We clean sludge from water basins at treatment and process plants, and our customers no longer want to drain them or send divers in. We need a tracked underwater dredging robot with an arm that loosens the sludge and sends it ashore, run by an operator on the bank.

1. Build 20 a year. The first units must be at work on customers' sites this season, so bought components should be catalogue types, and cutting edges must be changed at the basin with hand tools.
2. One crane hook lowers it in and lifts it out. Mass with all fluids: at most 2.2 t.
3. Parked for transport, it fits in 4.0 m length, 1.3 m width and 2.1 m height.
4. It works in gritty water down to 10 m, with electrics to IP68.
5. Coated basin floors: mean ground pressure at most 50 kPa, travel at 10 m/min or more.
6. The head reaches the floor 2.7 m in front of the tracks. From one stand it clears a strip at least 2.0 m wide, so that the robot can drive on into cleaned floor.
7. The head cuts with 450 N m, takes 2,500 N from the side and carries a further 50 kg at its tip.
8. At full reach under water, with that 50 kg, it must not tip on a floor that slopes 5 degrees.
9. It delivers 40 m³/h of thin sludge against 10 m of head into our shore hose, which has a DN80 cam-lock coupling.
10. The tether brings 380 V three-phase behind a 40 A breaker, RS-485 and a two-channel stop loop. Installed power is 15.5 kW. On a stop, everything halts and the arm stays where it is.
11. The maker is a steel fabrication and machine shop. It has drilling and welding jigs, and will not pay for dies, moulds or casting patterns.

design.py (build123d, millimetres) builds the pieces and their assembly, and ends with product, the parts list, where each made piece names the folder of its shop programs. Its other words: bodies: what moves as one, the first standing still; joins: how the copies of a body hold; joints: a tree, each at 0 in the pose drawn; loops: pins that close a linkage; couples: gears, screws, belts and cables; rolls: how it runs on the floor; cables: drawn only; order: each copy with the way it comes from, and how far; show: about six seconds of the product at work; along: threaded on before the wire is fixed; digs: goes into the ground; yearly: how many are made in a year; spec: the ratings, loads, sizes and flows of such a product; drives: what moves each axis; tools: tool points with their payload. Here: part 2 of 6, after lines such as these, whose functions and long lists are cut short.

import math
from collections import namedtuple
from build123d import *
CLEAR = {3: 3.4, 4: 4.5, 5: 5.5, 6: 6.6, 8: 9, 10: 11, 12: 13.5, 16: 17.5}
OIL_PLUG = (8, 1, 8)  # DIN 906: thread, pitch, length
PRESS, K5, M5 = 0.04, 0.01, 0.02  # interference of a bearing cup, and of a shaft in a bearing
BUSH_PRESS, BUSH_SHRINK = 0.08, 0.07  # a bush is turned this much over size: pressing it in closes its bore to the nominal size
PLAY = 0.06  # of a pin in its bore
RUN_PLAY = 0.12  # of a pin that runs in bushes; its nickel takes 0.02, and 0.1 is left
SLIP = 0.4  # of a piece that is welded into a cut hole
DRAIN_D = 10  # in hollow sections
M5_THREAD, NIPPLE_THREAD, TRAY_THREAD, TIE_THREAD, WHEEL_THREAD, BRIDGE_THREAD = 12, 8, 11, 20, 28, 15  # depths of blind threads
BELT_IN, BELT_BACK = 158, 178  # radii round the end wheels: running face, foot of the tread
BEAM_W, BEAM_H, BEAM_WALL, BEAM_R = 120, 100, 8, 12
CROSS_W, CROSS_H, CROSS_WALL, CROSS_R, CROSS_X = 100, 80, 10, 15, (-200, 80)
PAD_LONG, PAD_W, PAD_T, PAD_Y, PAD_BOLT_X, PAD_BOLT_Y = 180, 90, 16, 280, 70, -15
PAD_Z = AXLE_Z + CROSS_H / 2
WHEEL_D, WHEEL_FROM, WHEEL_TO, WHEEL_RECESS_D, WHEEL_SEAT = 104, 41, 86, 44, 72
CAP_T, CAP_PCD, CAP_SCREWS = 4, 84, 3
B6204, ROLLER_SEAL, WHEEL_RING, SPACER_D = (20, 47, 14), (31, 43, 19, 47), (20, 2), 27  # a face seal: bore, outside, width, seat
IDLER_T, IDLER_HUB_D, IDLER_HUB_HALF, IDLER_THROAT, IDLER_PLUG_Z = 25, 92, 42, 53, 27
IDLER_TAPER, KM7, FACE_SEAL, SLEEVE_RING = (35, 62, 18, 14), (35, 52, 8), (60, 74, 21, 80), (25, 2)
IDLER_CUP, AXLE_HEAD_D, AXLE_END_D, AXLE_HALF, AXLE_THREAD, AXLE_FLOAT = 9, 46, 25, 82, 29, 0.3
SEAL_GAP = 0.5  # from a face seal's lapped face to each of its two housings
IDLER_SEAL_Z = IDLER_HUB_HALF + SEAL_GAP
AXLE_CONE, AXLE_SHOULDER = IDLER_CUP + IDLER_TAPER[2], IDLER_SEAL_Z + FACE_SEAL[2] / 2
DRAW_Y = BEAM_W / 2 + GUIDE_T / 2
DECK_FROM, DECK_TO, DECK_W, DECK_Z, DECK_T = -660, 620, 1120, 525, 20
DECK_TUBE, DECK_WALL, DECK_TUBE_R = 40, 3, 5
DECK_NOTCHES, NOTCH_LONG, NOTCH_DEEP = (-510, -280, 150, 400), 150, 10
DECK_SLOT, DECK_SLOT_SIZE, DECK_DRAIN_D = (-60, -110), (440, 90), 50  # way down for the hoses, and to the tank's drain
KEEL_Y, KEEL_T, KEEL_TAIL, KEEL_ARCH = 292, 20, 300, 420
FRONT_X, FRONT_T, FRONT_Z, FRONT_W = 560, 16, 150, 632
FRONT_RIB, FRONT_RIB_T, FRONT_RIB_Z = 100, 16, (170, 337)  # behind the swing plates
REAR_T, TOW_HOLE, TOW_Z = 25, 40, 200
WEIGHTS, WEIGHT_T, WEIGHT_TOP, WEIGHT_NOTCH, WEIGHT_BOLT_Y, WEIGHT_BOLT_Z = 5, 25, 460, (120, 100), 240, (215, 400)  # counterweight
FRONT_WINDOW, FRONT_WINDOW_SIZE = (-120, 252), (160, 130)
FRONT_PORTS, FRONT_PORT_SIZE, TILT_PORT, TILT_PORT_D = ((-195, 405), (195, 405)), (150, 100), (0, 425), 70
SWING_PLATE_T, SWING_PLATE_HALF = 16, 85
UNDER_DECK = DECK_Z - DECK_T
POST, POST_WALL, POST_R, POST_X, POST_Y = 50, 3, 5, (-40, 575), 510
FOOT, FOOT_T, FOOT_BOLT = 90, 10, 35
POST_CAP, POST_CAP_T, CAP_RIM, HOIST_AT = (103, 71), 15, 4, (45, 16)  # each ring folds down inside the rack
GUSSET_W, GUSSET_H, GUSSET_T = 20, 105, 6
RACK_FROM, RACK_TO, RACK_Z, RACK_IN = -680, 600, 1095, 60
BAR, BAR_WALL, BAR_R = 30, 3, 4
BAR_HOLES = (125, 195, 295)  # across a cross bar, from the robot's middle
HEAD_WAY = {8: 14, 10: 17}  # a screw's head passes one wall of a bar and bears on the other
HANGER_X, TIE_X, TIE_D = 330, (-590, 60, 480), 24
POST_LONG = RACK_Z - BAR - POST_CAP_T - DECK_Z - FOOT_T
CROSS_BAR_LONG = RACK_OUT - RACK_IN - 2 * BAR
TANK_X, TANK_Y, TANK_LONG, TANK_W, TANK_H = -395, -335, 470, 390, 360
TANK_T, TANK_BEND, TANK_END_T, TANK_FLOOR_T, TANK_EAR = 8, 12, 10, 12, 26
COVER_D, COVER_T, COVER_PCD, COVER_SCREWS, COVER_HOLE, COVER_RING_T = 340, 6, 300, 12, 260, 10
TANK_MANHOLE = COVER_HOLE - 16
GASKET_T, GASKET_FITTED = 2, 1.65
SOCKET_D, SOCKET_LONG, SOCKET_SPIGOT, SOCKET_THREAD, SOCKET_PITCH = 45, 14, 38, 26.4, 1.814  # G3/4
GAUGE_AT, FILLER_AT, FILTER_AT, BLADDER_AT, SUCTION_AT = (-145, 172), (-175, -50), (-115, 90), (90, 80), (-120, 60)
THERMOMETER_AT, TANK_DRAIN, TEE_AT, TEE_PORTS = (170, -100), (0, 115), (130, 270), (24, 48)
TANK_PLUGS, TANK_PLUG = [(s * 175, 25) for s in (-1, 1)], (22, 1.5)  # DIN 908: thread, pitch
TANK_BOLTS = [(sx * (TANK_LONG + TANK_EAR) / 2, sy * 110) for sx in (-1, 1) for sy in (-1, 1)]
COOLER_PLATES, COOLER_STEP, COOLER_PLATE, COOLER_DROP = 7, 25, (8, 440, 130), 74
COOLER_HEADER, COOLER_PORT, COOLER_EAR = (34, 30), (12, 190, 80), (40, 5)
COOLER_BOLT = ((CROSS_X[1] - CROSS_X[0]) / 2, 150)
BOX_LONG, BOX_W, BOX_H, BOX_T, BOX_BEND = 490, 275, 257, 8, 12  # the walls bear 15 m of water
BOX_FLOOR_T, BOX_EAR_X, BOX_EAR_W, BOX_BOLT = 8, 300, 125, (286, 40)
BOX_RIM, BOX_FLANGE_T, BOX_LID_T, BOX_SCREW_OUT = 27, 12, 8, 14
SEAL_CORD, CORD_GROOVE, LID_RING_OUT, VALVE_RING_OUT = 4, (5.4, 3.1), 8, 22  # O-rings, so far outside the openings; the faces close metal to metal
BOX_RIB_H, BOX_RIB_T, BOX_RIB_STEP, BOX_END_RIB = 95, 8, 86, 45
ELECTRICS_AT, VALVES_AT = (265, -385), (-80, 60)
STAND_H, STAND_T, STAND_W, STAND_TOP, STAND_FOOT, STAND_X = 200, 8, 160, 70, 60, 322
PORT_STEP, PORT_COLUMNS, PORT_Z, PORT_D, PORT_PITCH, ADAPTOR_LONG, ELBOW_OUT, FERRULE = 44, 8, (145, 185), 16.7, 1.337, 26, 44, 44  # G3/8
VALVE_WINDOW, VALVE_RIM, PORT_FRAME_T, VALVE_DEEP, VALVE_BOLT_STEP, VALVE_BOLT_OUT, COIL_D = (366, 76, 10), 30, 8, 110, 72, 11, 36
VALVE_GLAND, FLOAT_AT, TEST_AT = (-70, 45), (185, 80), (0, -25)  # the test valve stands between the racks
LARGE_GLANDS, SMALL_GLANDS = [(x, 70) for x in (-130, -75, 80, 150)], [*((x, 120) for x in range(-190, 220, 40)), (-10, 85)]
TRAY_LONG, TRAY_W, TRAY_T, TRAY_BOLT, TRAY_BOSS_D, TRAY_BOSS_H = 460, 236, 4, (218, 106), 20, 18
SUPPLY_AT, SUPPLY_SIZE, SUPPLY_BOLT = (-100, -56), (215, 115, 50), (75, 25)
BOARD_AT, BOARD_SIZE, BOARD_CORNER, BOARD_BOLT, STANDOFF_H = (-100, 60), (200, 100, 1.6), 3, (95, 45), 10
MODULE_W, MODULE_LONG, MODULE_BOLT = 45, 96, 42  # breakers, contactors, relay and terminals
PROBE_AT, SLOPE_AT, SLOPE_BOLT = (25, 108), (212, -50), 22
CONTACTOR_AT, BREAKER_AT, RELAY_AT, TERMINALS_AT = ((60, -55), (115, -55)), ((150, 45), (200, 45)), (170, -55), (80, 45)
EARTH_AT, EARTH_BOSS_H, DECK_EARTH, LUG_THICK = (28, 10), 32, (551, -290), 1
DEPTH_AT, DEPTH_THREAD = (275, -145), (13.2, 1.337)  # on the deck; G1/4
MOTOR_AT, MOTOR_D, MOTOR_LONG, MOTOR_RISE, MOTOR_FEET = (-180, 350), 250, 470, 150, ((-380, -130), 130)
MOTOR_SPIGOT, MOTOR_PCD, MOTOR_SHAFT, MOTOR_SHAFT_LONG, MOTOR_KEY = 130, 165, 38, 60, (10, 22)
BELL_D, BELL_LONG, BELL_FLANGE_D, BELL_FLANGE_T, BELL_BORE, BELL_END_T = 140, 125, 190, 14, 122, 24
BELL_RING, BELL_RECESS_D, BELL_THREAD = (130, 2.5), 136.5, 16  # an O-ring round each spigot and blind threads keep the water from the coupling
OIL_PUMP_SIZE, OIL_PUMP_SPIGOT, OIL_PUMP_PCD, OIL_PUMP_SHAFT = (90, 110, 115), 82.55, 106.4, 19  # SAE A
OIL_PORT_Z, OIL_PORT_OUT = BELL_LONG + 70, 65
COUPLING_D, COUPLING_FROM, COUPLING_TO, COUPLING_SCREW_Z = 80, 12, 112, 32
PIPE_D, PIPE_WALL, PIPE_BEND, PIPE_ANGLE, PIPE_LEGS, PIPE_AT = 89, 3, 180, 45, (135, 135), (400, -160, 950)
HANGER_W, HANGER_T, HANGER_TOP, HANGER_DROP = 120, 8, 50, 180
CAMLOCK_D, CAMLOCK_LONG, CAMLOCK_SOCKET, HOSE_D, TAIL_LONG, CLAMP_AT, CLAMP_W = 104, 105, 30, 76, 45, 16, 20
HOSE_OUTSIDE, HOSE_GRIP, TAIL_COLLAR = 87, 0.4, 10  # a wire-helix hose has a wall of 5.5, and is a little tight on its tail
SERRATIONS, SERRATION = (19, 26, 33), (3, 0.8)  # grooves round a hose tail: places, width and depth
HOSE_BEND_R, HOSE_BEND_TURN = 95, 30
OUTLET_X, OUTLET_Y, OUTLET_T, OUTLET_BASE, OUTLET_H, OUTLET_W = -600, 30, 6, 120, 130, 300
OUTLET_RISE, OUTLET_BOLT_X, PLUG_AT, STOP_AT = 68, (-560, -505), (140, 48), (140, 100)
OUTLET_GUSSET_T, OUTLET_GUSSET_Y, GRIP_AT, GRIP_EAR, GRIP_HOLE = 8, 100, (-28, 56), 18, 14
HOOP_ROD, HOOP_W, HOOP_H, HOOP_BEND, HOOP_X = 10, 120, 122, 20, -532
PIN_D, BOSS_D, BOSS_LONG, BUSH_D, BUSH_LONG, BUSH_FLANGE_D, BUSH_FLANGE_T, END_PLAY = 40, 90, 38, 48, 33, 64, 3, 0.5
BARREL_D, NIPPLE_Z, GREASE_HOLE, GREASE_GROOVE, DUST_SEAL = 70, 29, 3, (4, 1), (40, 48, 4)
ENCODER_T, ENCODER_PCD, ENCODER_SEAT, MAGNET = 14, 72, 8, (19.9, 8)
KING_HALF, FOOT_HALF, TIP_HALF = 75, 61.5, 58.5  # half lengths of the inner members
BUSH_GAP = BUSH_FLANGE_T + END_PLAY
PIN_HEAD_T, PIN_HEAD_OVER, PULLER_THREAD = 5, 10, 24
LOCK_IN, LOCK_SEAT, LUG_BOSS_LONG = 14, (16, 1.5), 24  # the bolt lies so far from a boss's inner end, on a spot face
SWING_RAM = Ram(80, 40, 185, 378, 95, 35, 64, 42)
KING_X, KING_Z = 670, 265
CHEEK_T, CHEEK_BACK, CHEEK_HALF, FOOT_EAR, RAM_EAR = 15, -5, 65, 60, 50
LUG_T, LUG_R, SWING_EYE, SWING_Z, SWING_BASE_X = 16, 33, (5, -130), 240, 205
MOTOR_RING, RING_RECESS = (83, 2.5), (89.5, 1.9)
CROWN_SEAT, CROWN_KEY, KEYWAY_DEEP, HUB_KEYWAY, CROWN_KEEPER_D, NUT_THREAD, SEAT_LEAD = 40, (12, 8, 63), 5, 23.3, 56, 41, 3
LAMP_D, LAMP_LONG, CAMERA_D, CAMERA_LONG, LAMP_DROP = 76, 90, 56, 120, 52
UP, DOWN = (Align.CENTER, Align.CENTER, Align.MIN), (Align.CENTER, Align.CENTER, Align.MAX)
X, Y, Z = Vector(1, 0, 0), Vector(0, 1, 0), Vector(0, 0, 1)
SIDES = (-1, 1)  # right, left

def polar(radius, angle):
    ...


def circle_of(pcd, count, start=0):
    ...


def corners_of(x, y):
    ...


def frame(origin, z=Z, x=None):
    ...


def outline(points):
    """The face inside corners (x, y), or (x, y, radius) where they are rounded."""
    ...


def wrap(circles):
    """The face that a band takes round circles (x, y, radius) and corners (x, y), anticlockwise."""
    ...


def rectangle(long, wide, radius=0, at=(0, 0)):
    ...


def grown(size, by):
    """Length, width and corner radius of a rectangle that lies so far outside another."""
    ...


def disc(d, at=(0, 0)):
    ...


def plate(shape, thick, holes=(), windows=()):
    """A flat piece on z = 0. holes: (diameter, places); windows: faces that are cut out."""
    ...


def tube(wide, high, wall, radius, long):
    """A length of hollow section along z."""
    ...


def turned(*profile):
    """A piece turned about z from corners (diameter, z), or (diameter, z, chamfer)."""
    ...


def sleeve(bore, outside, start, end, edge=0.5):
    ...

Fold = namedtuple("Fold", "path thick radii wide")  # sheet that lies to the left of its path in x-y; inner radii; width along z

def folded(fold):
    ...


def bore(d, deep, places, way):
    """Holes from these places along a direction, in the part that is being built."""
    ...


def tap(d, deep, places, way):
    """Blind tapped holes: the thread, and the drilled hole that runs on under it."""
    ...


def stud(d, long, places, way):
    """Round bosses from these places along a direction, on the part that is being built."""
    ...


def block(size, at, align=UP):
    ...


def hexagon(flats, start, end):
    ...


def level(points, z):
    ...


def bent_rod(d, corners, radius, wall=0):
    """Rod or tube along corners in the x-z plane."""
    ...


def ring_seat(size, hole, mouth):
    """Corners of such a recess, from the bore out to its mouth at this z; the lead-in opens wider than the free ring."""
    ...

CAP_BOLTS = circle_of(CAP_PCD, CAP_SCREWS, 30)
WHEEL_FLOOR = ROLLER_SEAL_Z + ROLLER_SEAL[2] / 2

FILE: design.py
def make_roller_wheel():
    """It slides on the shaft and clamps the bearing's inner ring through the spacer; its back holds half of the face seal and an O-ring."""
    hole, seat = B6204[0] + 3 * K5, ROLLER_SEAL[3]
    with BuildPart() as wheel:
        add(turned(*ring_seat(WHEEL_RING, hole, WHEEL_FLOOR), (seat, WHEEL_FLOOR), (seat, WHEEL_FROM, 0.5), (WHEEL_D, WHEEL_FROM, 2), (WHEEL_D, WHEEL_TO, 1),
                   (WHEEL_RECESS_D, WHEEL_TO, 0.5), (WHEEL_RECESS_D, WHEEL_SEAT), (hole, WHEEL_SEAT)))
        tap(5, M5_THREAD, level(CAP_BOLTS, WHEEL_TO), -Z)
    return wheel.part


def make_roller_cap():
    return plate(disc(WHEEL_D - 2), CAP_T, [(CLEAR[5], CAP_BOLTS)])


def make_idler_disc():
    return plate(disc(2 * BELT_IN), IDLER_T, [(IDLER_HUB_D + SLIP, [(0, 0)])])


def make_idler_hub():
    """Each end holds a bearing's cup and half of a face seal."""
    cup, floor = IDLER_TAPER[1] - PRESS, IDLER_SEAL_Z - FACE_SEAL[2] / 2
    end = [(IDLER_THROAT, IDLER_CUP), (cup, IDLER_CUP), (cup, floor, 0.5), (FACE_SEAL[3], floor), (FACE_SEAL[3], IDLER_HUB_HALF, 0.5), (IDLER_HUB_D, IDLER_HUB_HALF, 1)]
    with BuildPart() as hub:
        add(turned(*end, *[(p[0], -p[1], *p[2:]) for p in end[::-1]]))
        bore(OIL_PLUG[0], IDLER_HUB_D / 2, [(IDLER_HUB_D / 2, 0, IDLER_PLUG_Z)], -X)
    return hub.part


def make_idler_axle():
    """One cone is pressed against the head; the other slides, so that the nut can set the bearings."""
    hole, seat, end = IDLER_TAPER[0], IDLER_TAPER[0] + K5, AXLE_END_D
    with BuildPart() as axle:
        add(turned((0, -AXLE_HALF), (end, -AXLE_HALF, 1), (end, -AXLE_SHOULDER), (AXLE_HEAD_D, -AXLE_SHOULDER, 0.5), (AXLE_HEAD_D, -AXLE_CONE, 0.5), (seat, -AXLE_CONE), (seat, -IDLER_CUP), (hole, SEAT_LEAD - IDLER_CUP),
                   (hole, AXLE_SHOULDER, 1), (end, AXLE_SHOULDER), (end, AXLE_HALF, 1), (0, AXLE_HALF)))
        bore(12, AXLE_HEAD_D, [(AXLE_HEAD_D / 2, 0, s * DRAW_Y) for s in SIDES], -X)
    return axle.part


def make_idler_sleeve():
    """Pressed on the axle's end over an O-ring; it holds the standing half of the face seal, and bears on the guide plate."""
    start, end, hole = IDLER_SEAL_Z + SEAL_GAP, BEAM_W / 2 - AXLE_FLOAT, AXLE_END_D - PRESS
    return turned(*ring_seat(SLEEVE_RING, hole, AXLE_SHOULDER), (FACE_SEAL[3], AXLE_SHOULDER), (FACE_SEAL[3], start, 0.5), (IDLER_HUB_D, start, 1), (IDLER_HUB_D, end, 1), (hole, end, 0.5))


# ---------------------------------------------------------------- deck and rack

POSTS = [(x, s * POST_Y) for s in SIDES for x in POST_X]
FOOT_BOLTS = [(-FOOT_BOLT, -FOOT_BOLT), (FOOT_BOLT, FOOT_BOLT), (-FOOT_BOLT, FOOT_BOLT), (FOOT_BOLT, -FOOT_BOLT)]
STAND_BOLTS = [(sx * (STAND_X + STAND_FOOT - 22), sy * 55) for sx in SIDES for sy in SIDES]
MOTOR_BOLTS = [(x, s * MOTOR_FEET[1]) for x in MOTOR_FEET[0] for s in SIDES]
WEIGHT_BOLTS = [(s * WEIGHT_BOLT_Y, z) for s in SIDES for z in WEIGHT_BOLT_Z]
CROSS_BAR_HOLES = [(0, BAR / 2, y - RACK_IN - BAR) for y in BAR_HOLES]


def about(centre, points):
    return [(centre[0] + x, centre[1] + y) for x, y in points]


def make_deck_plate():
    notches = [rectangle(NOTCH_LONG, 2 * NOTCH_DEEP, 6, (x, s * DECK_W / 2)) for x in DECK_NOTCHES for s in SIDES]  # for the stitch welds to the tubes
    small = [p for post in POSTS for p in about(post, FOOT_BOLTS)] + about(ELECTRICS_AT, corners_of(*BOX_BOLT))
    large = about((TANK_X, TANK_Y), TANK_BOLTS) + about(VALVES_AT, STAND_BOLTS)
    return plate(rectangle(DECK_TO - DECK_FROM, DECK_W, 6, ((DECK_FROM + DECK_TO) / 2, 0)), DECK_T, [(6, [DECK_EARTH]), (DEPTH_THREAD[0], [DEPTH_AT]), (8, small), (10, large), (12, about(MOTOR_AT, MOTOR_BOLTS)),
                 (DECK_DRAIN_D, about((TANK_X, TANK_Y), [TANK_DRAIN]))], [rectangle(*DECK_SLOT_SIZE, 30, DECK_SLOT), *notches])


def make_deck_rail():
    return tube(DECK_TUBE, DECK_TUBE, DECK_WALL, DECK_TUBE_R, DECK_TO - DECK_FROM)


def make_deck_end():
    with BuildPart() as end:
        add(tube(DECK_TUBE, DECK_TUBE, DECK_WALL, DECK_TUBE_R, DECK_W - 2 * DECK_TUBE))
        bore(DRAIN_D, DECK_WALL, [(0, -DECK_TUBE / 2, DECK_W / 2 - DECK_TUBE)], Y)
    return end.part


def make_keel():
    """Carries the front and rear plates, and stands with two legs on the cross beams."""
    foot, half, tail = PAD_Z + 2 * PAD_T, PAD_LONG / 2 - 10, DECK_FROM + DECK_TUBE
    rear, front = CROSS_X
    return plate(outline([(tail, UNDER_DECK), (tail, KEEL_TAIL), (rear - 2 * half, KEEL_TAIL, 60), (rear - half, foot), (rear + half, foot), (rear + half, KEEL_ARCH, 50), (front - half, KEEL_ARCH, 50),
                          (front - half, foot), (front + 2 * half, foot, 60), (FRONT_X - 100, FRONT_Z, 60), (FRONT_X, FRONT_Z), (FRONT_X, UNDER_DECK)]), KEEL_T)


def make_keel_foot():
    return plate(rectangle(PAD_LONG, PAD_W, 8), PAD_T, [(16, [(s * PAD_BOLT_X, PAD_BOLT_Y) for s in SIDES])])


def make_front_plate():
    return plate(rectangle(FRONT_W, UNDER_DECK - FRONT_Z, 0, (0, (UNDER_DECK + FRONT_Z) / 2)), FRONT_T, [(TILT_PORT_D, [TILT_PORT])],
                 [rectangle(*FRONT_WINDOW_SIZE, 20, FRONT_WINDOW), *[rectangle(*FRONT_PORT_SIZE, 40, at) for at in FRONT_PORTS]])


def make_front_rib():
    """Takes the push or pull of a swing plate across to the keels."""
    return plate(rectangle(FRONT_RIB, 2 * KEEL_Y), FRONT_RIB_T)


def make_rear_plate():
    """Ties the keels together and guards the travel motors; a recovery line is shackled to its hole."""
    top = UNDER_DECK - DECK_TUBE
    return plate(outline([(-FRONT_W / 2, top), (-FRONT_W / 2, FRONT_Z, 40), (FRONT_W / 2, FRONT_Z, 40), (FRONT_W / 2, top)]), REAR_T, [(TOW_HOLE, [(0, TOW_Z)]), (16, WEIGHT_BOLTS)])


def make_counterweight():
    """Under water the tank, the boxes and the belts lose much of their weight; these slabs make it up. The notch leaves the tow hole free."""
    wide, high = WEIGHT_NOTCH
    right = [(wide / 2, FRONT_Z + high, 20), (wide / 2, FRONT_Z, 10), (FRONT_W / 2, FRONT_Z, 40), (FRONT_W / 2, WEIGHT_TOP, 10)]
    return plate(outline(right + [(-x, z, r) for x, z, r in right[::-1]]), WEIGHT_T, [(CLEAR[16], WEIGHT_BOLTS)])


def make_swing_plate():
    root = FRONT_X + FRONT_T - KING_X
    return plate(wrap([(0, 0, FOOT_EAR), (root, SWING_PLATE_HALF), (root, -SWING_PLATE_HALF)]), SWING_PLATE_T, [(BOSS_D + SLIP, [(0, 0)])])


def make_post():
    return tube(POST, POST, POST_WALL, POST_R, POST_LONG)


def make_post_foot():
    return plate(rectangle(FOOT, FOOT, 6), FOOT_T, [(CLEAR[8], FOOT_BOLTS), (12, [(0, 0)])])


def make_post_cap():
    """About the post's axis; it reaches along x and y into the rack, and carries a hoist ring there."""
    return plate(rectangle(*POST_CAP, 6, [side / 2 - POST / 2 - CAP_RIM for side in POST_CAP]), POST_CAP_T)


def make_post_gusset():
    return plate(outline([(0, 0), (GUSSET_W, 0), (GUSSET_W, 6), (3, GUSSET_H), (0, GUSSET_H)]), GUSSET_T)


def make_outer_bar():
    return tube(BAR, BAR, BAR_WALL, BAR_R, RACK_TO - RACK_FROM)


def inner_bar_holes(side):
    """Thread, places and direction of the screws; x points to the left, y up."""
    return (10, [(side * BAR / 2, 0, x - RACK_FROM) for x in TIE_X], -side * X), (8, [(0, -BAR / 2, x - RACK_FROM) for x in OUTLET_BOLT_X], Y)


def inner_bar(side):
    with BuildPart() as bar:
        add(tube(BAR, BAR, BAR_WALL, BAR_R, RACK_TO - RACK_FROM))
        for d, places, way in inner_bar_holes(side):
            bore(CLEAR[d], BAR, places, way)
            bore(HEAD_WAY[d], BAR / 2, places, way)
    return bar.part


def make_right_inner_bar():
    return inner_bar(-1)


def make_left_inner_bar():
    return inner_bar(1)


def make_cross_bar():
    """From the inner bar outward; its holes take lamps, cameras and the pipe hanger."""
    with BuildPart() as bar:
        add(tube(BAR, BAR, BAR_WALL, BAR_R, CROSS_BAR_LONG))
        bore(CLEAR[8], BAR, CROSS_BAR_HOLES, -Y)
        bore(HEAD_WAY[8], BAR / 2, CROSS_BAR_HOLES, -Y)
    return bar.part


def make_rack_tie():
    with BuildPart() as tie:
        add(turned((0, -RACK_IN), (TIE_D, -RACK_IN, 1), (TIE_D, RACK_IN, 1), (0, RACK_IN)))
        for s in SIDES:
            tap(10, TIE_THREAD, [(0, 0, s * RACK_IN)], -s * Z)
    return tie.part


# ---------------------------------------------------------------- oil tank

TANK_INSIDE = TANK_W - 2 * TANK_END_T
TANK_FOLD = Fold(((TANK_LONG / 2, 0), (TANK_LONG / 2, TANK_H), (-TANK_LONG / 2, TANK_H), (-TANK_LONG / 2, 0)), TANK_T, (TANK_BEND, TANK_BEND), TANK_INSIDE)
COVER_BOLTS = circle_of(COVER_PCD, COVER_SCREWS)


def make_tank_shell():
    with BuildPart() as shell:
        add(folded(TANK_FOLD))
        bore(SOCKET_SPIGOT + SLIP, TANK_T, [(x, TANK_H, TANK_INSIDE / 2 - y) for x, y in (FILLER_AT, FILTER_AT, BLADDER_AT, THERMOMETER_AT)], -Y)
        bore(SOCKET_SPIGOT + SLIP, TANK_T, [(TANK_LONG / 2, z, TANK_INSIDE / 2 - y) for y, z in (GAUGE_AT, TEE_AT)], -X)
    return shell.part


def tank_end():
    half, radius = TANK_LONG / 2, TANK_BEND + TANK_T
    return outline([(-half, 0), (half, 0), (half, TANK_H, radius), (-half, TANK_H, radius)])


def make_tank_front():
    return plate(tank_end(), TANK_END_T, [(TANK_MANHOLE, [(0, TANK_H / 2)]), (TANK_PLUG[0], TANK_PLUGS)])


def make_tank_back():
    return plate(tank_end(), TANK_END_T, [(SOCKET_SPIGOT + SLIP, [SUCTION_AT])])


def make_tank_floor():
    return plate(rectangle(TANK_LONG + 2 * TANK_EAR, TANK_W + 16, 8), TANK_FLOOR_T, [(CLEAR[10], TANK_BOLTS), (TANK_PLUG[0], [TANK_DRAIN])])


def make_cover_ring():
    return plate(disc(COVER_D), COVER_RING_T, [(COVER_HOLE, [(0, 0)]), (8, COVER_BOLTS)])


def make_cover_gasket():
    return plate(disc(COVER_D), GASKET_T, [(COVER_HOLE, [(0, 0)]), (CLEAR[8], COVER_BOLTS)])


def make_tank_cover():
    return plate(disc(COVER_D), COVER_T, [(CLEAR[8], COVER_BOLTS)])


def make_tank_socket():
    """Weld-in socket, G3/4."""
    return turned((SOCKET_THREAD, -TANK_T), (SOCKET_SPIGOT, -TANK_T, 0.5), (SOCKET_SPIGOT, 0), (SOCKET_D, 0), (SOCKET_D, SOCKET_LONG, 1), (SOCKET_THREAD, SOCKET_LONG))


def tank_fitting(*profile, way=0):
    """A part that screws into a tank socket with its G3/4 stub."""
    with BuildPart() as fitting:
        add(turned((way, -12), (SOCKET_THREAD, -12, 1), (SOCKET_THREAD, 0), *profile, (way, profile[-1][1])))
        add(hexagon(36, 0, 8))
        if way:
            Cylinder(way / 2, 8, align=UP, mode=Mode.SUBTRACT)
    return fitting.part


def make_oil_gauge():
    return tank_fitting((30, 0), (30, 8), (52, 8, 1), (52, 24, 3))


def make_filler_plug():
    return tank_fitting((30, 0), (30, 22, 2))


def make_oil_thermometer():
    with BuildPart() as sensor:
        add(tank_fitting((30, 0), (30, 8), (22, 8), (22, 30, 3)))
        stud(8, 100, [(0, 0, 0)], -Z)
    return sensor.part


def make_drain_plug():
    with BuildPart() as plug_part:
        add(turned((0, -12), (TANK_PLUG[0], -12, 1), (TANK_PLUG[0], 0), (27, 0), (27, 5, 1), (0, 5)))
        add(hexagon(10, -3, 5), mode=Mode.SUBTRACT)
    return plug_part.part


def make_suction_union():
    return tank_fitting((30, 0), (30, 30, 1), way=19)


def make_drain_tee():
    """Takes the case drains of both travel motors straight into the tank."""
    with BuildPart() as tee:
        add(tank_fitting((30, 0), (30, TEE_PORTS[1] + 14, 2)))
        stud(16, 35, [(0, 0, z) for z in TEE_PORTS], -Y)
    return tee.part


def make_oil_cooler():
    """Its ears lie on z = 0. The gaps between its plates are open above and below, so that mud falls through."""
    (d, high), (x, y, top), (wide, thick) = COOLER_HEADER, COOLER_PORT, COOLER_EAR
    half = (COOLER_PLATES - 1) * COOLER_STEP / 2
    ear = COOLER_BOLT[0] + wide / 3 - half
    with BuildPart() as cooler:
        with Locations((0, 0, -COOLER_DROP)), GridLocations(COOLER_STEP, 0, COOLER_PLATES, 1):
            Box(*COOLER_PLATE, align=UP)
        stud(d, 2 * half, [(-half, s * y, high) for s in SIDES], X)
        stud(22, top - high, [(s * x, s * y, high) for s in SIDES], Z)  # G1/2 ports
        with Locations(*corners_of(half + ear / 2, COOLER_BOLT[1])):
            Box(ear, wide, thick, align=UP)
        bore(CLEAR[6], thick, level(corners_of(*COOLER_BOLT), 0), Z)
    return cooler.part


def make_return_filter():
    with BuildPart() as unit:
        add(tank_fitting((30, 0), (30, 8), (116, 8, 3), (116, 34, 3), (96, 34), (90, 95, 8), (40, 95), (40, 108, 2)))
        stud(28, 70, [(0, 0, 60)], Y)  # return line
        stud(18, 70, [(30, 0, 21)], Y)  # case drain
    return unit.part


def make_compensator():
    """Takes up the 1 L of the cylinders' rods and 2 L that the oil swells when it is 45 K warmer."""
    return tank_fitting((30, 0), (30, 8), (200, 8, 16), (200, 72), (210, 72, 1), (210, 84, 1), (200, 84), (200, 148, 16))


# ---------------------------------------------------------------- sealed boxes

BOX_FOLD = Fold(((-BOX_LONG / 2, 0), (-BOX_LONG / 2, -BOX_W / 2), (BOX_LONG / 2, -BOX_W / 2), (BOX_LONG / 2, 0)), BOX_T, (BOX_BEND, BOX_BEND), BOX_H)
STAND_FOLD = Fold(((STAND_X + STAND_FOOT, STAND_T), (STAND_X, STAND_T), (STAND_X, STAND_H), (STAND_X - STAND_TOP, STAND_H)), STAND_T, (12, 12), STAND_W)
LID_BOLTS = [(k * BOX_RIB_STEP, s * (BOX_W / 2 + BOX_SCREW_OUT)) for k in range(-3, 4) for s in SIDES] + [(s * (BOX_LONG / 2 + BOX_SCREW_OUT), k * 2 * BOX_END_RIB) for k in (-1, 0, 1) for s in SIDES]
PORTS = [((column + row / 2 - (PORT_COLUMNS - 0.5) / 2) * PORT_STEP, z) for row, z in enumerate(PORT_Z) for column in range(PORT_COLUMNS)]
VALVE_Z, VALVE_FACE = sum(PORT_Z) / 2, grown(VALVE_WINDOW, VALVE_RIM)[:2]
FRAME_BOLTS = [((k + 0.5) * VALVE_BOLT_STEP, s * (VALVE_WINDOW[1] / 2 + VALVE_BOLT_OUT)) for k in range(-3, 3) for s in SIDES]
VALVE_BOLTS = about((0, VALVE_Z), FRAME_BOLTS)
BOX_MOUTH = (BOX_LONG - 2 * BOX_T, BOX_W - 2 * BOX_T, BOX_BEND)
LID_RING, VALVE_RING = grown(BOX_MOUTH, LID_RING_OUT), grown(VALVE_WINDOW, VALVE_RING_OUT)
MODULES = [*CONTACTOR_AT, *BREAKER_AT, RELAY_AT, TERMINALS_AT]
MODULE_BOLTS = [(0, s * MODULE_BOLT) for s in SIDES]
MODULE_SCREWS = [*(p for at in MODULES for p in about(at, MODULE_BOLTS)), *about(PROBE_AT, [(-12, 0), (12, 0)]), *about(SLOPE_AT, [(0, s * SLOPE_BOLT) for s in SIDES])]


def box_wall(*holes):
    """Half of a box's sides; holes (diameter, places along and up) go through its long face."""
    with BuildPart() as wall:
        add(folded(BOX_FOLD))
        for d, places in holes:
            bore(d, BOX_T, [(x, -BOX_W / 2, z) for x, z in places], Y)
    return wall.part


def make_box_wall():
    return box_wall()


def make_gland_wall():
    return box_wall((32, LARGE_GLANDS), (16, SMALL_GLANDS))


def make_port_wall():
    """The valve bank closes its window from inside, so that every oil joint lies outside the box."""
    with BuildPart() as wall:
        add(box_wall((CLEAR[8], VALVE_BOLTS)))
        with BuildSketch(Plane.XZ.offset(BOX_W / 2)):
            add(rectangle(*VALVE_WINDOW, (0, VALVE_Z)))
        extrude(amount=-BOX_T, mode=Mode.SUBTRACT)
        bore(32, BOX_T, [(BOX_LONG / 2, *VALVE_GLAND)], -X)
    return wall.part


def sealing_frame(shape, thick, holes, opening, ring):
    """Its top is faced, and grooved for an O-ring, after welding."""
    wide, deep = CORD_GROOVE
    with BuildPart() as rim:
        add(plate(shape, thick, holes, [rectangle(*opening)]))
        with BuildSketch(Plane.XY.offset(thick)):
            RectangleRounded(*grown(ring, wide / 2))
            RectangleRounded(*grown(ring, -wide / 2), mode=Mode.SUBTRACT)
        extrude(amount=-deep, mode=Mode.SUBTRACT)
    return rim.part


def make_port_frame():
    """Welded tight inside the port wall, and machined before that is built into its box. The O-ring runs outside the screws, which are wet."""
    return sealing_frame(rectangle(*VALVE_FACE, 10), PORT_FRAME_T, [(CLEAR[8], FRAME_BOLTS)], VALVE_WINDOW, VALVE_RING)


def make_box_floor():
    long, wide, ear = BOX_LONG / 2 + 6, BOX_W / 2 + 6, BOX_EAR_W / 2
    half = [(long, -wide, 12), (long, -ear, 6), (BOX_EAR_X, -ear, 8), (BOX_EAR_X, ear, 8), (long, ear, 6), (long, wide, 12)]
    return plate(outline(half + [(-x, -y, r) for x, y, r in half]), BOX_FLOOR_T, [(CLEAR[8], corners_of(*BOX_BOLT)), (6, [(BOX_BOLT[0], 0)])])


def box_rim():
    return rectangle(BOX_LONG + 2 * BOX_RIM, BOX_W + 2 * BOX_RIM, 10)


def make_box_flange():
    """The O-ring runs inside the screws."""
    return sealing_frame(box_rim(), BOX_FLANGE_T, [(8, LID_BOLTS)], BOX_MOUTH, LID_RING)


def make_box_lid():
    return plate(box_rim(), BOX_LID_T, [(CLEAR[8], LID_BOLTS), (12, [TEST_AT])])


def make_box_rib():
    return plate(outline([(0, 0), (0, -BOX_RIB_H), (4, -BOX_RIB_H), (BOX_RIM - 3, -8), (BOX_RIM - 3, 0)]), BOX_RIB_T)


def make_test_valve():
    """For the leak test of a closed box; M12, with a tee handle."""
    with BuildPart() as valve:
        add(turned((0, -8), (12, -8, 1), (12, 14), (0, 14)))
        add(hexagon(22, 0, 8))
        stud(9, 80, [(-40, 0, 16)], X)
    return valve.part


def make_valve_stand():
    with BuildPart() as stand:
        add(folded(STAND_FOLD))
        bore(8, STAND_T, [(BOX_BOLT[0], STAND_H, STAND_W / 2 + s * BOX_BOLT[1]) for s in SIDES], -Y)
        bore(CLEAR[10], STAND_T, [(x, 0, STAND_W / 2 + y) for x, y in STAND_BOLTS if x > 0], Y)
    return stand.part


def make_valve_bank():
    """One block with an inlet and seven spools of two coils each. Its port face lies on y = 0."""
    long, high = VALVE_FACE
    with BuildPart() as bank:
        block((long, VALVE_DEEP, high), (0, VALVE_DEEP / 2, VALVE_Z - high / 2))
        stud(COIL_D, 75, [(x + PORT_STEP / 4, VALVE_DEEP, VALVE_Z + s * high / 4) for x, _ in PORTS[1:PORT_COLUMNS] for s in SIDES], Y)
        bore(PORT_D, 15, [(x, 0, z) for x, z in PORTS], Y)
        bore(8, 16, [(x, 0, z) for x, z in VALVE_BOLTS], Y)
    return bank.part


def make_port_adaptor():
    """Straight, G3/8 at both ends; a socket spanner screws it in."""
    with BuildPart() as adaptor:
        add(hexagon(22, 0, 8))
        add(turned((0, -12), (PORT_D, -12, 1), (PORT_D, ADAPTOR_LONG, 1), (0, ADAPTOR_LONG)))
        bore(9, ADAPTOR_LONG + 12, [(0, 0, -12)], Z)
    return adaptor.part


def make_hose_elbow():
    """Hose end with a G3/8 swivel nut: only the nut turns, and the crimped ferrule keeps pointing along -y."""
    with BuildPart() as elbow:
        add(hexagon(22, ADAPTOR_LONG - 10, ADAPTOR_LONG + 5))
        add(turned((0, ADAPTOR_LONG), (14, ADAPTOR_LONG), (14, ELBOW_OUT + 7, 3), (0, ELBOW_OUT + 7)))
        stud(13, 20, [(0, 0, ELBOW_OUT)], -Y)
        stud(20, 30, [(0, -FERRULE, ELBOW_OUT)], Y)
        bore(PORT_D, 10, [(0, 0, ADAPTOR_LONG)], -Z)
    return elbow.part


def make_float_switch():
    """Its stud screws into a boss on the valve box's floor; its float hangs beside the boss."""
    with BuildPart() as switch:
        stud(6, 8, [(0, 0, 0)], -Z)
        add(hexagon(17, 0, 8))
        stud(8, 30, [(0, 0, 4)], -X)
        stud(22, TRAY_BOSS_H + 6, [(-28, 0, 8)], -Z)
    return switch.part


def floor_boss(high):
    """Welded inside a box, so that no hole passes its floor; the top is left bare of paint."""
    with BuildPart() as boss:
        add(turned((0, 0), (TRAY_BOSS_D, 0), (TRAY_BOSS_D, high, 1), (0, high)))
        tap(6, TRAY_THREAD, [(0, 0, high)], -Z)
    return boss.part


def make_tray_boss():
    return floor_boss(TRAY_BOSS_H)


def make_earth_boss():
    return floor_boss(EARTH_BOSS_H)


def make_earth_lug():
    """Crimp ring terminal M6; its barrel points along x."""
    with BuildPart() as lug:
        add(plate(wrap([(0, 0, 6), (12, -3), (12, 3)]), LUG_THICK, [(6.4, [(0, 0)])]))
        stud(6.4, 14, [(11, 0, 3.2)], X)
    return lug.part


def make_depth_sensor():
    """It screws into a hole through the deck and feels the water from below, where no mud settles on it."""
    d = DEPTH_THREAD[0]
    with BuildPart() as sensor:
        add(turned((0, -12), (d, -12, 1), (d, 0), (24, 0), (24, 35, 2), (12, 35), (12, 45, 1), (0, 45)))
        add(hexagon(27, 0, 10))
    return sensor.part


def make_tray():
    holes = [(CLEAR[6], corners_of(*TRAY_BOLT)), (CLEAR[4], about(SUPPLY_AT, corners_of(*SUPPLY_BOLT))), (3, about(BOARD_AT, corners_of(*BOARD_BOLT))), (4, MODULE_SCREWS),
             (TRAY_BOSS_D + 4, [EARTH_AT])]
    return plate(rectangle(TRAY_LONG, TRAY_W, 6), TRAY_T, holes)

def make_power_supply():
    long, wide, high = SUPPLY_SIZE
    with BuildPart() as supply:
        Box(long, wide, high, align=UP)
        with Locations((long / 2, 0, high / 2)):
            Box(34, wide - 20, high, align=UP, mode=Mode.SUBTRACT)  # the step with the terminals
        bore(4, 6, level(corners_of(*SUPPLY_BOLT), 0), Z)
    return supply.part


def module(high, poles):
    """Switchgear on a base with two screw ears, and a row of terminals at each end."""
    with BuildPart() as unit:
        Box(MODULE_W, MODULE_LONG, 5, align=UP)
        Box(MODULE_W, MODULE_LONG - 24, high - 15, align=UP)
        Box(MODULE_W, MODULE_LONG - 56, high, align=UP)
        bore(CLEAR[4], 5, level(MODULE_BOLTS, 0), Z)
        bore(7, 4, [((k - (poles - 1) / 2) * MODULE_W / poles, s * 28, high - 15) for k in range(poles) for s in SIDES], -Z)
    return unit.part


def make_contactor():
    return module(92, 4)


def make_motor_breaker():
    return module(91, 3)


def make_safety_relay():
    return module(105, 5)


def make_terminal_block():
    return module(48, 5)


def make_leak_probe():
    """Two pins reach over the tray's edge down to the floor of the box."""
    reach = TRAY_W / 2 + 5 - PROBE_AT[1]
    with BuildPart() as probe:
        block((36, 14, 5), (0, 0, 0))
        block((14, reach + 11, 12), (0, (reach - 3) / 2, 0))
        stud(2, TRAY_T + TRAY_BOSS_H - 1, [(s * 4, reach, 0) for s in SIDES], -Z)
        bore(CLEAR[4], 5, [(s * 12, 0, 0) for s in SIDES], Z)
    return probe.part


def make_inclinometer():
    with BuildPart() as sensor:
        Box(30, 2 * SLOPE_BOLT + 12, 5, align=UP)
        Box(30, 2 * SLOPE_BOLT - 12, 20, align=UP)
        bore(CLEAR[4], 5, [(0, s * SLOPE_BOLT, 0) for s in SIDES], Z)
    return sensor.part


def make_control_board():
    return plate(rectangle(*BOARD_SIZE[:2], BOARD_CORNER), BOARD_SIZE[2], [(3.2, corners_of(*BOARD_BOLT))])


def make_standoff():
    with BuildPart() as standoff:
        add(hexagon(5.5, 0, STANDOFF_H))
        Cylinder(1.5, 6, align=DOWN)
        bore(3, 6, [(0, 0, STANDOFF_H)], -Z)
    return standoff.part


# ---------------------------------------------------------------- power unit: along z from the motor's face, y up

def make_oil_motor():
    with BuildPart() as motor:
        add(turned((0, -MOTOR_LONG), (MOTOR_D - 30, -MOTOR_LONG, 20), (MOTOR_D - 30, 50 - MOTOR_LONG), (MOTOR_D, 50 - MOTOR_LONG, 3), (MOTOR_D, 75 - MOTOR_LONG, 3), (MOTOR_D - 20, 75 - MOTOR_LONG), (MOTOR_D - 20, -50),
                   (MOTOR_D, -50, 3), (MOTOR_D, -25, 3), (BELL_FLANGE_D, -25), (BELL_FLANGE_D, 0, 1), (MOTOR_SPIGOT, 0), (MOTOR_SPIGOT, 3.5, 0.5), (0, 3.5)))
        for z in MOTOR_FEET[0]:
            block((2 * MOTOR_FEET[1] + 34, 18, 60), (0, 9 - MOTOR_RISE, z - 30))
            block((130, 60, 40), (0, 30 - MOTOR_RISE, z - 20))
        bore(CLEAR[12], 18, [(y, -MOTOR_RISE, x) for x, y in MOTOR_BOLTS], Y)
        stud(70, 35, [(0, MOTOR_D / 2 - 20, -90)], Y)  # cable entry
        bore(10, 18, level(circle_of(MOTOR_PCD, 4, 45), 0), -Z)
        bore(MOTOR_SHAFT + 0.1, 303.6, [(0, 0, 3.5)], -Z)
        bore(130.1, 220.2, [(0, 0, -79.9)], -Z)
    return motor.part


def keyed_shaft(d, start, end, key, key_from, key_to):
    with BuildPart() as shaft:
        add(turned((0, start), (d, start), (d, end, 1), (0, end)))
        block((key[1], key[0], key_to - key_from), (key[1] / 2, 0, key_from))
    return shaft.part


def make_oil_motor_rotor():
    with BuildPart() as rotor:
        add(keyed_shaft(MOTOR_SHAFT, -300, MOTOR_SHAFT_LONG, MOTOR_KEY, COUPLING_FROM + 3, MOTOR_SHAFT_LONG - 3))
        stud(130, 220, [(0, 0, -80)], -Z)
    return rotor.part


def make_bell_housing():
    with BuildPart() as bell:
        add(turned((MOTOR_SPIGOT + PLAY, 0), (BELL_FLANGE_D, 0, 1), (BELL_FLANGE_D, BELL_FLANGE_T, 1), (BELL_D, BELL_FLANGE_T), (BELL_D, BELL_LONG, 2), (OIL_PUMP_SPIGOT + PLAY, BELL_LONG),
                   (OIL_PUMP_SPIGOT + PLAY, BELL_LONG - BELL_END_T), (BELL_BORE, BELL_LONG - BELL_END_T), (BELL_BORE, 5), (MOTOR_SPIGOT + PLAY, 5)))
        bore(CLEAR[10], BELL_FLANGE_T, level(circle_of(MOTOR_PCD, 4, 45), 0), Z)
        tap(10, BELL_THREAD, level(circle_of(OIL_PUMP_PCD, 2), BELL_LONG), -Z)
        bore(BELL_RECESS_D, RING_RECESS[1], [(0, 0, 0)], Z)
        bore(*RING_RECESS, [(0, 0, BELL_LONG)], -Z)
    return bell.part


def make_pump_coupling():
    middle = MOTOR_SHAFT_LONG + 2
    with BuildPart() as coupling:
        add(turned((MOTOR_SHAFT + 0.04, COUPLING_FROM), (COUPLING_D, COUPLING_FROM, 1), (COUPLING_D, middle - 6), (COUPLING_D - 6, middle - 6), (COUPLING_D - 6, middle + 6), (COUPLING_D, middle + 6), (COUPLING_D, COUPLING_TO, 1),
                   (OIL_PUMP_SHAFT + 0.04, COUPLING_TO), (OIL_PUMP_SHAFT + 0.04, MOTOR_SHAFT_LONG), (MOTOR_SHAFT + 0.04, MOTOR_SHAFT_LONG)))
        with Locations((22.2 / 2, 0, COUPLING_FROM)):
            Box(22.2, 10.04, MOTOR_SHAFT_LONG - COUPLING_FROM, align=UP, mode=Mode.SUBTRACT)
        with Locations((12.2 / 2, 0, MOTOR_SHAFT_LONG)):
            Box(12.2, 6.04, COUPLING_TO - MOTOR_SHAFT_LONG, align=UP, mode=Mode.SUBTRACT)
        bore(8, COUPLING_D, [(0, 0, COUPLING_SCREW_Z)], X)  # the set screw bears on the key
    return coupling.part


def make_oil_pump():
    with BuildPart() as pump:
        block(OIL_PUMP_SIZE, (0, 0, BELL_LONG))
        fillet(pump.edges().filter_by(Axis.Z), 25)
        with BuildSketch(Plane.XY.offset(BELL_LONG)):
            SlotCenterToCenter(OIL_PUMP_PCD, 26)
            Circle(48)
        extrude(amount=12)
        stud(OIL_PUMP_SPIGOT, 6, [(0, 0, BELL_LONG)], -Z)
        stud(34, OIL_PORT_OUT, [(0, 0, OIL_PORT_Z)], Y)  # pressure port
        stud(40, OIL_PORT_OUT + 20, [(0, 0, OIL_PORT_Z)], -Y)  # suction elbow
        stud(34, 50, [(0, -OIL_PORT_OUT, OIL_PORT_Z)], -X)
        with Locations(*level(circle_of(OIL_PUMP_PCD, 2), BELL_LONG + 12)):
            Cylinder(10, OIL_PUMP_SIZE[2], align=UP, mode=Mode.SUBTRACT)
        bore(CLEAR[10], 12, level(circle_of(OIL_PUMP_PCD, 2), BELL_LONG), Z)
        bore(OIL_PUMP_SHAFT + 0.1, 86.1, [(0, 0, BELL_LONG - 6)], Z)
        bore(36.1, 40.2, [(0, 0, BELL_LONG + 39.9)], Z)
    return pump.part


def make_oil_pump_shaft():
    with BuildPart() as shaft:
        add(keyed_shaft(OIL_PUMP_SHAFT, BELL_LONG - 45, BELL_LONG + 80, (6, 12), BELL_LONG - 42, COUPLING_TO - 2))
        stud(36, 40, [(0, 0, BELL_LONG + 40)], Z)
    return shaft.part


# ---------------------------------------------------------------- slurry line, outlet, lamps

PIPE_TANGENT = PIPE_BEND * math.tan(math.radians(PIPE_ANGLE / 2))
PIPE_WAY = [(0, 0), (-PIPE_LEGS[0] - PIPE_TANGENT, 0)]
PIPE_WAY.append(about(PIPE_WAY[1], [polar(PIPE_TANGENT + PIPE_LEGS[1], 180 - PIPE_ANGLE)])[0])
PIPE_END = Pos(*PIPE_AT) * frame((PIPE_WAY[2][0], 0, PIPE_WAY[2][1]), Vector(-1, 0, math.tan(math.radians(PIPE_ANGLE))), Y)
HANGER_FOLD = Fold(((HANGER_TOP / 2 + 10, -HANGER_DROP), (HANGER_TOP / 2 + 10, 0), (-HANGER_TOP / 2, 0)), HANGER_T, (12,), HANGER_W)
OUTLET_FOLD = Fold(((OUTLET_X, OUTLET_H), (OUTLET_X, 0), (OUTLET_X + OUTLET_BASE, 0)), OUTLET_T, (12,), OUTLET_W)
OUTLET_LEFT = OUTLET_Y + OUTLET_W / 2


def make_slurry_pipe():
    return bent_rod(PIPE_D, PIPE_WAY, PIPE_BEND, PIPE_WALL)


def make_pipe_hanger():
    with BuildPart() as hanger:
        add(folded(HANGER_FOLD))
        bore(PIPE_D + SLIP, HANGER_T, [(HANGER_TOP / 2 + 10, PIPE_AT[2] - RACK_Z + BAR, HANGER_W / 2)], -X)
        bore(8, HANGER_T, [(0, 0, HANGER_W / 2 + y + PIPE_AT[1]) for y in BAR_HOLES[:2]], -Y)
    return hanger.part


def make_weld_coupling():
    """A DN80 cam-lock coupling, closed, with its two levers; its socket points along +z."""
    hole, floor = HOSE_D - 6, CAMLOCK_LONG - CAMLOCK_SOCKET
    with BuildPart() as coupling:
        add(turned((hole, 0), (CAMLOCK_D - 10, 0), (CAMLOCK_D - 10, 18), (CAMLOCK_D, 18, 2), (CAMLOCK_D, 62, 4), (HOSE_D + 8, 62), (HOSE_D + 8, 84), (HOSE_D + 14, 84), (HOSE_D + 14, 96), (HOSE_D + 6, 96),
                   (HOSE_D + 6, CAMLOCK_LONG), (HOSE_D + 0.2, CAMLOCK_LONG), (HOSE_D + 0.2, floor), (hole, floor)))
        for s in SIDES:
            block((18, 24, 22), (s * (CAMLOCK_D / 2 + 4), 0, 22))
            block((7, 14, 66), (s * (CAMLOCK_D / 2 + 10), 0, 30))
    return coupling.part


def hose_tail():
    """The hose is clamped into its grooves."""
    wide, deep = SERRATION
    with BuildPart() as tail:
        add(turned((HOSE_D - 6, 0), (HOSE_D, 0), (HOSE_D, TAIL_LONG, 1), (HOSE_D - 6, TAIL_LONG)))
        with BuildSketch(Plane.XZ):
            with Locations(*[(HOSE_D / 2, z) for z in SERRATIONS]):
                Rectangle(2 * deep, wide)
        revolve(axis=Axis.Z, mode=Mode.SUBTRACT)
    return tail.part


BEND_TAIL = frame((-HOSE_BEND_R - 5, 0, HOSE_BEND_R + 5), -X, Z)


def make_hose_bend():
    """From the mouth of the coupling's socket on z = 0 it turns toward -x."""
    with BuildPart() as bend:
        add(bent_rod(HOSE_D, [(0, -CAMLOCK_SOCKET), (0, HOSE_BEND_R + 5), (-HOSE_BEND_R - 5, HOSE_BEND_R + 5)], HOSE_BEND_R, PIPE_WALL))
        with Locations(BEND_TAIL):
            add(hose_tail())
    return bend.part


def make_outlet_bracket():
    with BuildPart() as bracket:
        add(folded(OUTLET_FOLD))
        bore(CLEAR[8], OUTLET_T, [(x, 0, OUTLET_LEFT - s * (RACK_IN + BAR / 2)) for x in OUTLET_BOLT_X for s in SIDES], Y)
        for d, (y, z) in ((HOSE_D - 6, (0, OUTLET_RISE)), (32.5, PLUG_AT), (22.3, STOP_AT)):
            bore(d, OUTLET_T, [(OUTLET_X, z, OUTLET_LEFT - y)], X)
        with BuildSketch(Plane.YZ.offset(OUTLET_X)):  # for the gussets' ears
            with Locations(*[(GRIP_AT[1], OUTLET_LEFT + s * OUTLET_GUSSET_Y) for s in SIDES]):
                Rectangle(2 * GRIP_EAR + SLIP, OUTLET_GUSSET_T + SLIP)
        extrude(amount=OUTLET_T, mode=Mode.SUBTRACT)
    return bracket.part


def make_outlet_gusset():
    """Its ear stands out behind the bracket, and takes the shackle of the tether's or the hose's grip."""
    (x, z), t, long, high = GRIP_AT, OUTLET_T, OUTLET_BASE - 5, OUTLET_H - 5
    ear = [(t, z + GRIP_EAR), (x - GRIP_EAR, z + GRIP_EAR, GRIP_EAR), (x - GRIP_EAR, z - GRIP_EAR, GRIP_EAR), (t, z - GRIP_EAR)]
    return plate(outline([(t + 14, t), (long, t), (long, t + 8), (t + 8, high), (t, high), *ear, (t, t + 14)]), OUTLET_GUSSET_T, [(GRIP_HOLE, [GRIP_AT])])


def make_outlet_stub():
    with BuildPart() as stub_part:
        add(hose_tail())
        add(turned((HOSE_D - 6, 0), (PIPE_D, 0), (PIPE_D, TAIL_COLLAR, 1), (HOSE_D - 6, TAIL_COLLAR)))
    return stub_part.part


def make_hose_end():
    """So much of a slurry hose lies on its tail; the rest of it is among the cables."""
    return turned((HOSE_D - HOSE_GRIP, TAIL_COLLAR), (HOSE_OUTSIDE, TAIL_COLLAR), (HOSE_OUTSIDE, TAIL_LONG), (HOSE_D - HOSE_GRIP, TAIL_LONG))


def make_hose_clamp():
    with BuildPart() as clamp:
        add(sleeve(HOSE_OUTSIDE, HOSE_OUTSIDE + 3, 0, CLAMP_W, 0.2))
        stud(12, 44, [(HOSE_OUTSIDE / 2 + 7, -22, CLAMP_W / 2)], Y)
    return clamp.part


def hoop(wide, high):
    return [(-wide / 2, 0), (-wide / 2, high), (wide / 2, high), (wide / 2, 0)]


def make_hose_hoop():
    return bent_rod(HOOP_ROD, hoop(HOOP_W, HOOP_H), HOOP_BEND)


def make_tether_socket():
    return turned((0, -22), (32, -22, 1), (32, 0), (46, 0), (46, 10, 1), (38, 10), (38, 42, 1), (28, 42), (28, 22), (0, 22))


def make_socket_nut():
    with BuildPart() as nut:
        add(hexagon(41, 0, 10))
        Cylinder(16, 10, align=UP, mode=Mode.SUBTRACT)
    return nut.part


def make_outlet_nut():
    """ISO 7040."""
    with BuildPart() as nut:
        add(hexagon(13, 0, 6.8))
        add(sleeve(8, 12.2, 6, 9.2))
        Cylinder(4, 9.2, align=UP, mode=Mode.SUBTRACT)
    return nut.part


def make_stop_button():
    return turned((0, -47), (22, -47), (22, 0), (29.5, 0), (29.5, 11), (20, 11), (20, 20), (40, 20), (40, 39, 5), (0, 39))


def make_stop_nut():
    return sleeve(22, 29, 0, 6)


def underwater_housing(d, long):
    """It hangs by its stem from z = 0 and looks along +x."""
    with BuildPart() as housing:
        stud(d, long, [(-long / 2, 0, -LAMP_DROP)], X)
        stud(d + 8, 14, [(long / 2 - 14, 0, -LAMP_DROP)], X)
        bore(d - 12, 3, [(long / 2, 0, -LAMP_DROP)], -X)
        stud(24, LAMP_DROP, [(0, 0, 0)], -Z)
        bore(8, 14, [(0, 0, 0)], -Z)
    return housing.part


def make_lamp():
    return underwater_housing(LAMP_D, LAMP_LONG)


def make_camera():
    return underwater_housing(CAMERA_D, CAMERA_LONG)


# ---------------------------------------------------------------- pivots and cylinders

ENCODER_SCREWS = circle_of(ENCODER_PCD, 3, 60)


def make_pivot_boss():
    """Its inner face lies on z = 0; the encoder screws to the outer one, and a grease nipple feeds the bush."""
    with BuildPart() as boss:
        add(sleeve(BUSH_D, BOSS_D, 0, BOSS_LONG))
        tap(5, M5_THREAD, level(ENCODER_SCREWS, BOSS_LONG), -Z)
        bore(6, NIPPLE_THREAD, [(BOSS_D / 2, 0, NIPPLE_Z)], -X)
        bore(5, BOSS_D / 2, [(BOSS_D / 2, 0, NIPPLE_Z)], -X)
    return boss.part


def make_pivot_bush():
    """A groove round it leads the grease to its hole, however it is pressed in."""
    wide, deep = GREASE_GROOVE
    with BuildPart() as bush:
        add(turned((PIN_D + BUSH_SHRINK, -BUSH_FLANGE_T, 0.5), (BUSH_FLANGE_D, -BUSH_FLANGE_T, 0.5), (BUSH_FLANGE_D, 0), (BUSH_D + BUSH_PRESS, 0), (BUSH_D + BUSH_PRESS, BUSH_LONG, 0.5), (PIN_D + BUSH_SHRINK, BUSH_LONG, 0.5)))
        with BuildSketch(Plane.XZ):
            with Locations((BUSH_D / 2, NIPPLE_Z)):
                Rectangle(2 * deep, wide)
        revolve(axis=Axis.Z, mode=Mode.SUBTRACT)
        bore(GREASE_HOLE, BUSH_D / 2, [(BUSH_D / 2, 0, NIPPLE_Z)], -X)
    return bush.part


def barrel(half):
    """The inner member of a main pivot. A cross bolt along x draws the pin tight against its wall, so that the encoder sees no backlash."""
    with BuildPart() as member:
        add(sleeve(PIN_D, BARREL_D, -half, half, 1))
        bore(CLEAR[10], BARREL_D / 2, [(0, 0, 0)], X)
    return member.part


def make_king_barrel():
    return barrel(KING_HALF)


def make_foot_barrel():
    return barrel(FOOT_HALF)


def make_tip_barrel():
    return barrel(TIP_HALF)


def pin_reach(half):
    return half + BUSH_GAP + BOSS_LONG - 1


def main_pin(half):
    d, end = PIN_D - RUN_PLAY, pin_reach(half)
    with BuildPart() as pin:
        add(turned((0, -end), (d, -end, 1), (d, end, 1), (0, end)))
        bore(MAGNET[0] + 0.1, MAGNET[1], [(0, 0, end)], -Z)
        bore(10, PIN_D, [(PIN_D / 2, 0, 0)], -X)
        tap(12, PULLER_THREAD, [(0, 0, -end)], Z)  # for a handle that turns it to the cross bolt, and for the puller
    return pin.part


def make_king_pin():
    return main_pin(KING_HALF)


def make_foot_pin():
    return main_pin(FOOT_HALF)


def make_tip_pin():
    return main_pin(TIP_HALF)


def make_magnet():
    """Its brass cup keeps the steel of the pin from shorting the field."""
    return turned((0, 0), (MAGNET[0], 0), (MAGNET[0], MAGNET[1]), (0, MAGNET[1]))


def make_encoder():
    with BuildPart() as encoder:
        add(turned((0, 0), (BOSS_D, 0, 0.5), (BOSS_D, ENCODER_T, 1.5), (0, ENCODER_T)))
        stud(11, 14, [(0, -BOSS_D / 2 + 2, ENCODER_T / 2)], -Y)  # cable outlet
        bore(CLEAR[5], ENCODER_T, level(ENCODER_SCREWS, 0), Z)
        bore(10, ENCODER_T, level(ENCODER_SCREWS, ENCODER_SEAT), Z)
    return encoder.part


LUG_HALF = SWING_RAM.width / 2 + 1 + LUG_T
LUG_LOCK = LUG_HALF + LOCK_IN


def eye_lock(ram):
    """From the middle of a cylinder's eye to the cross bolt beside it."""
    return ram.width / 2 + 1 + LOCK_IN
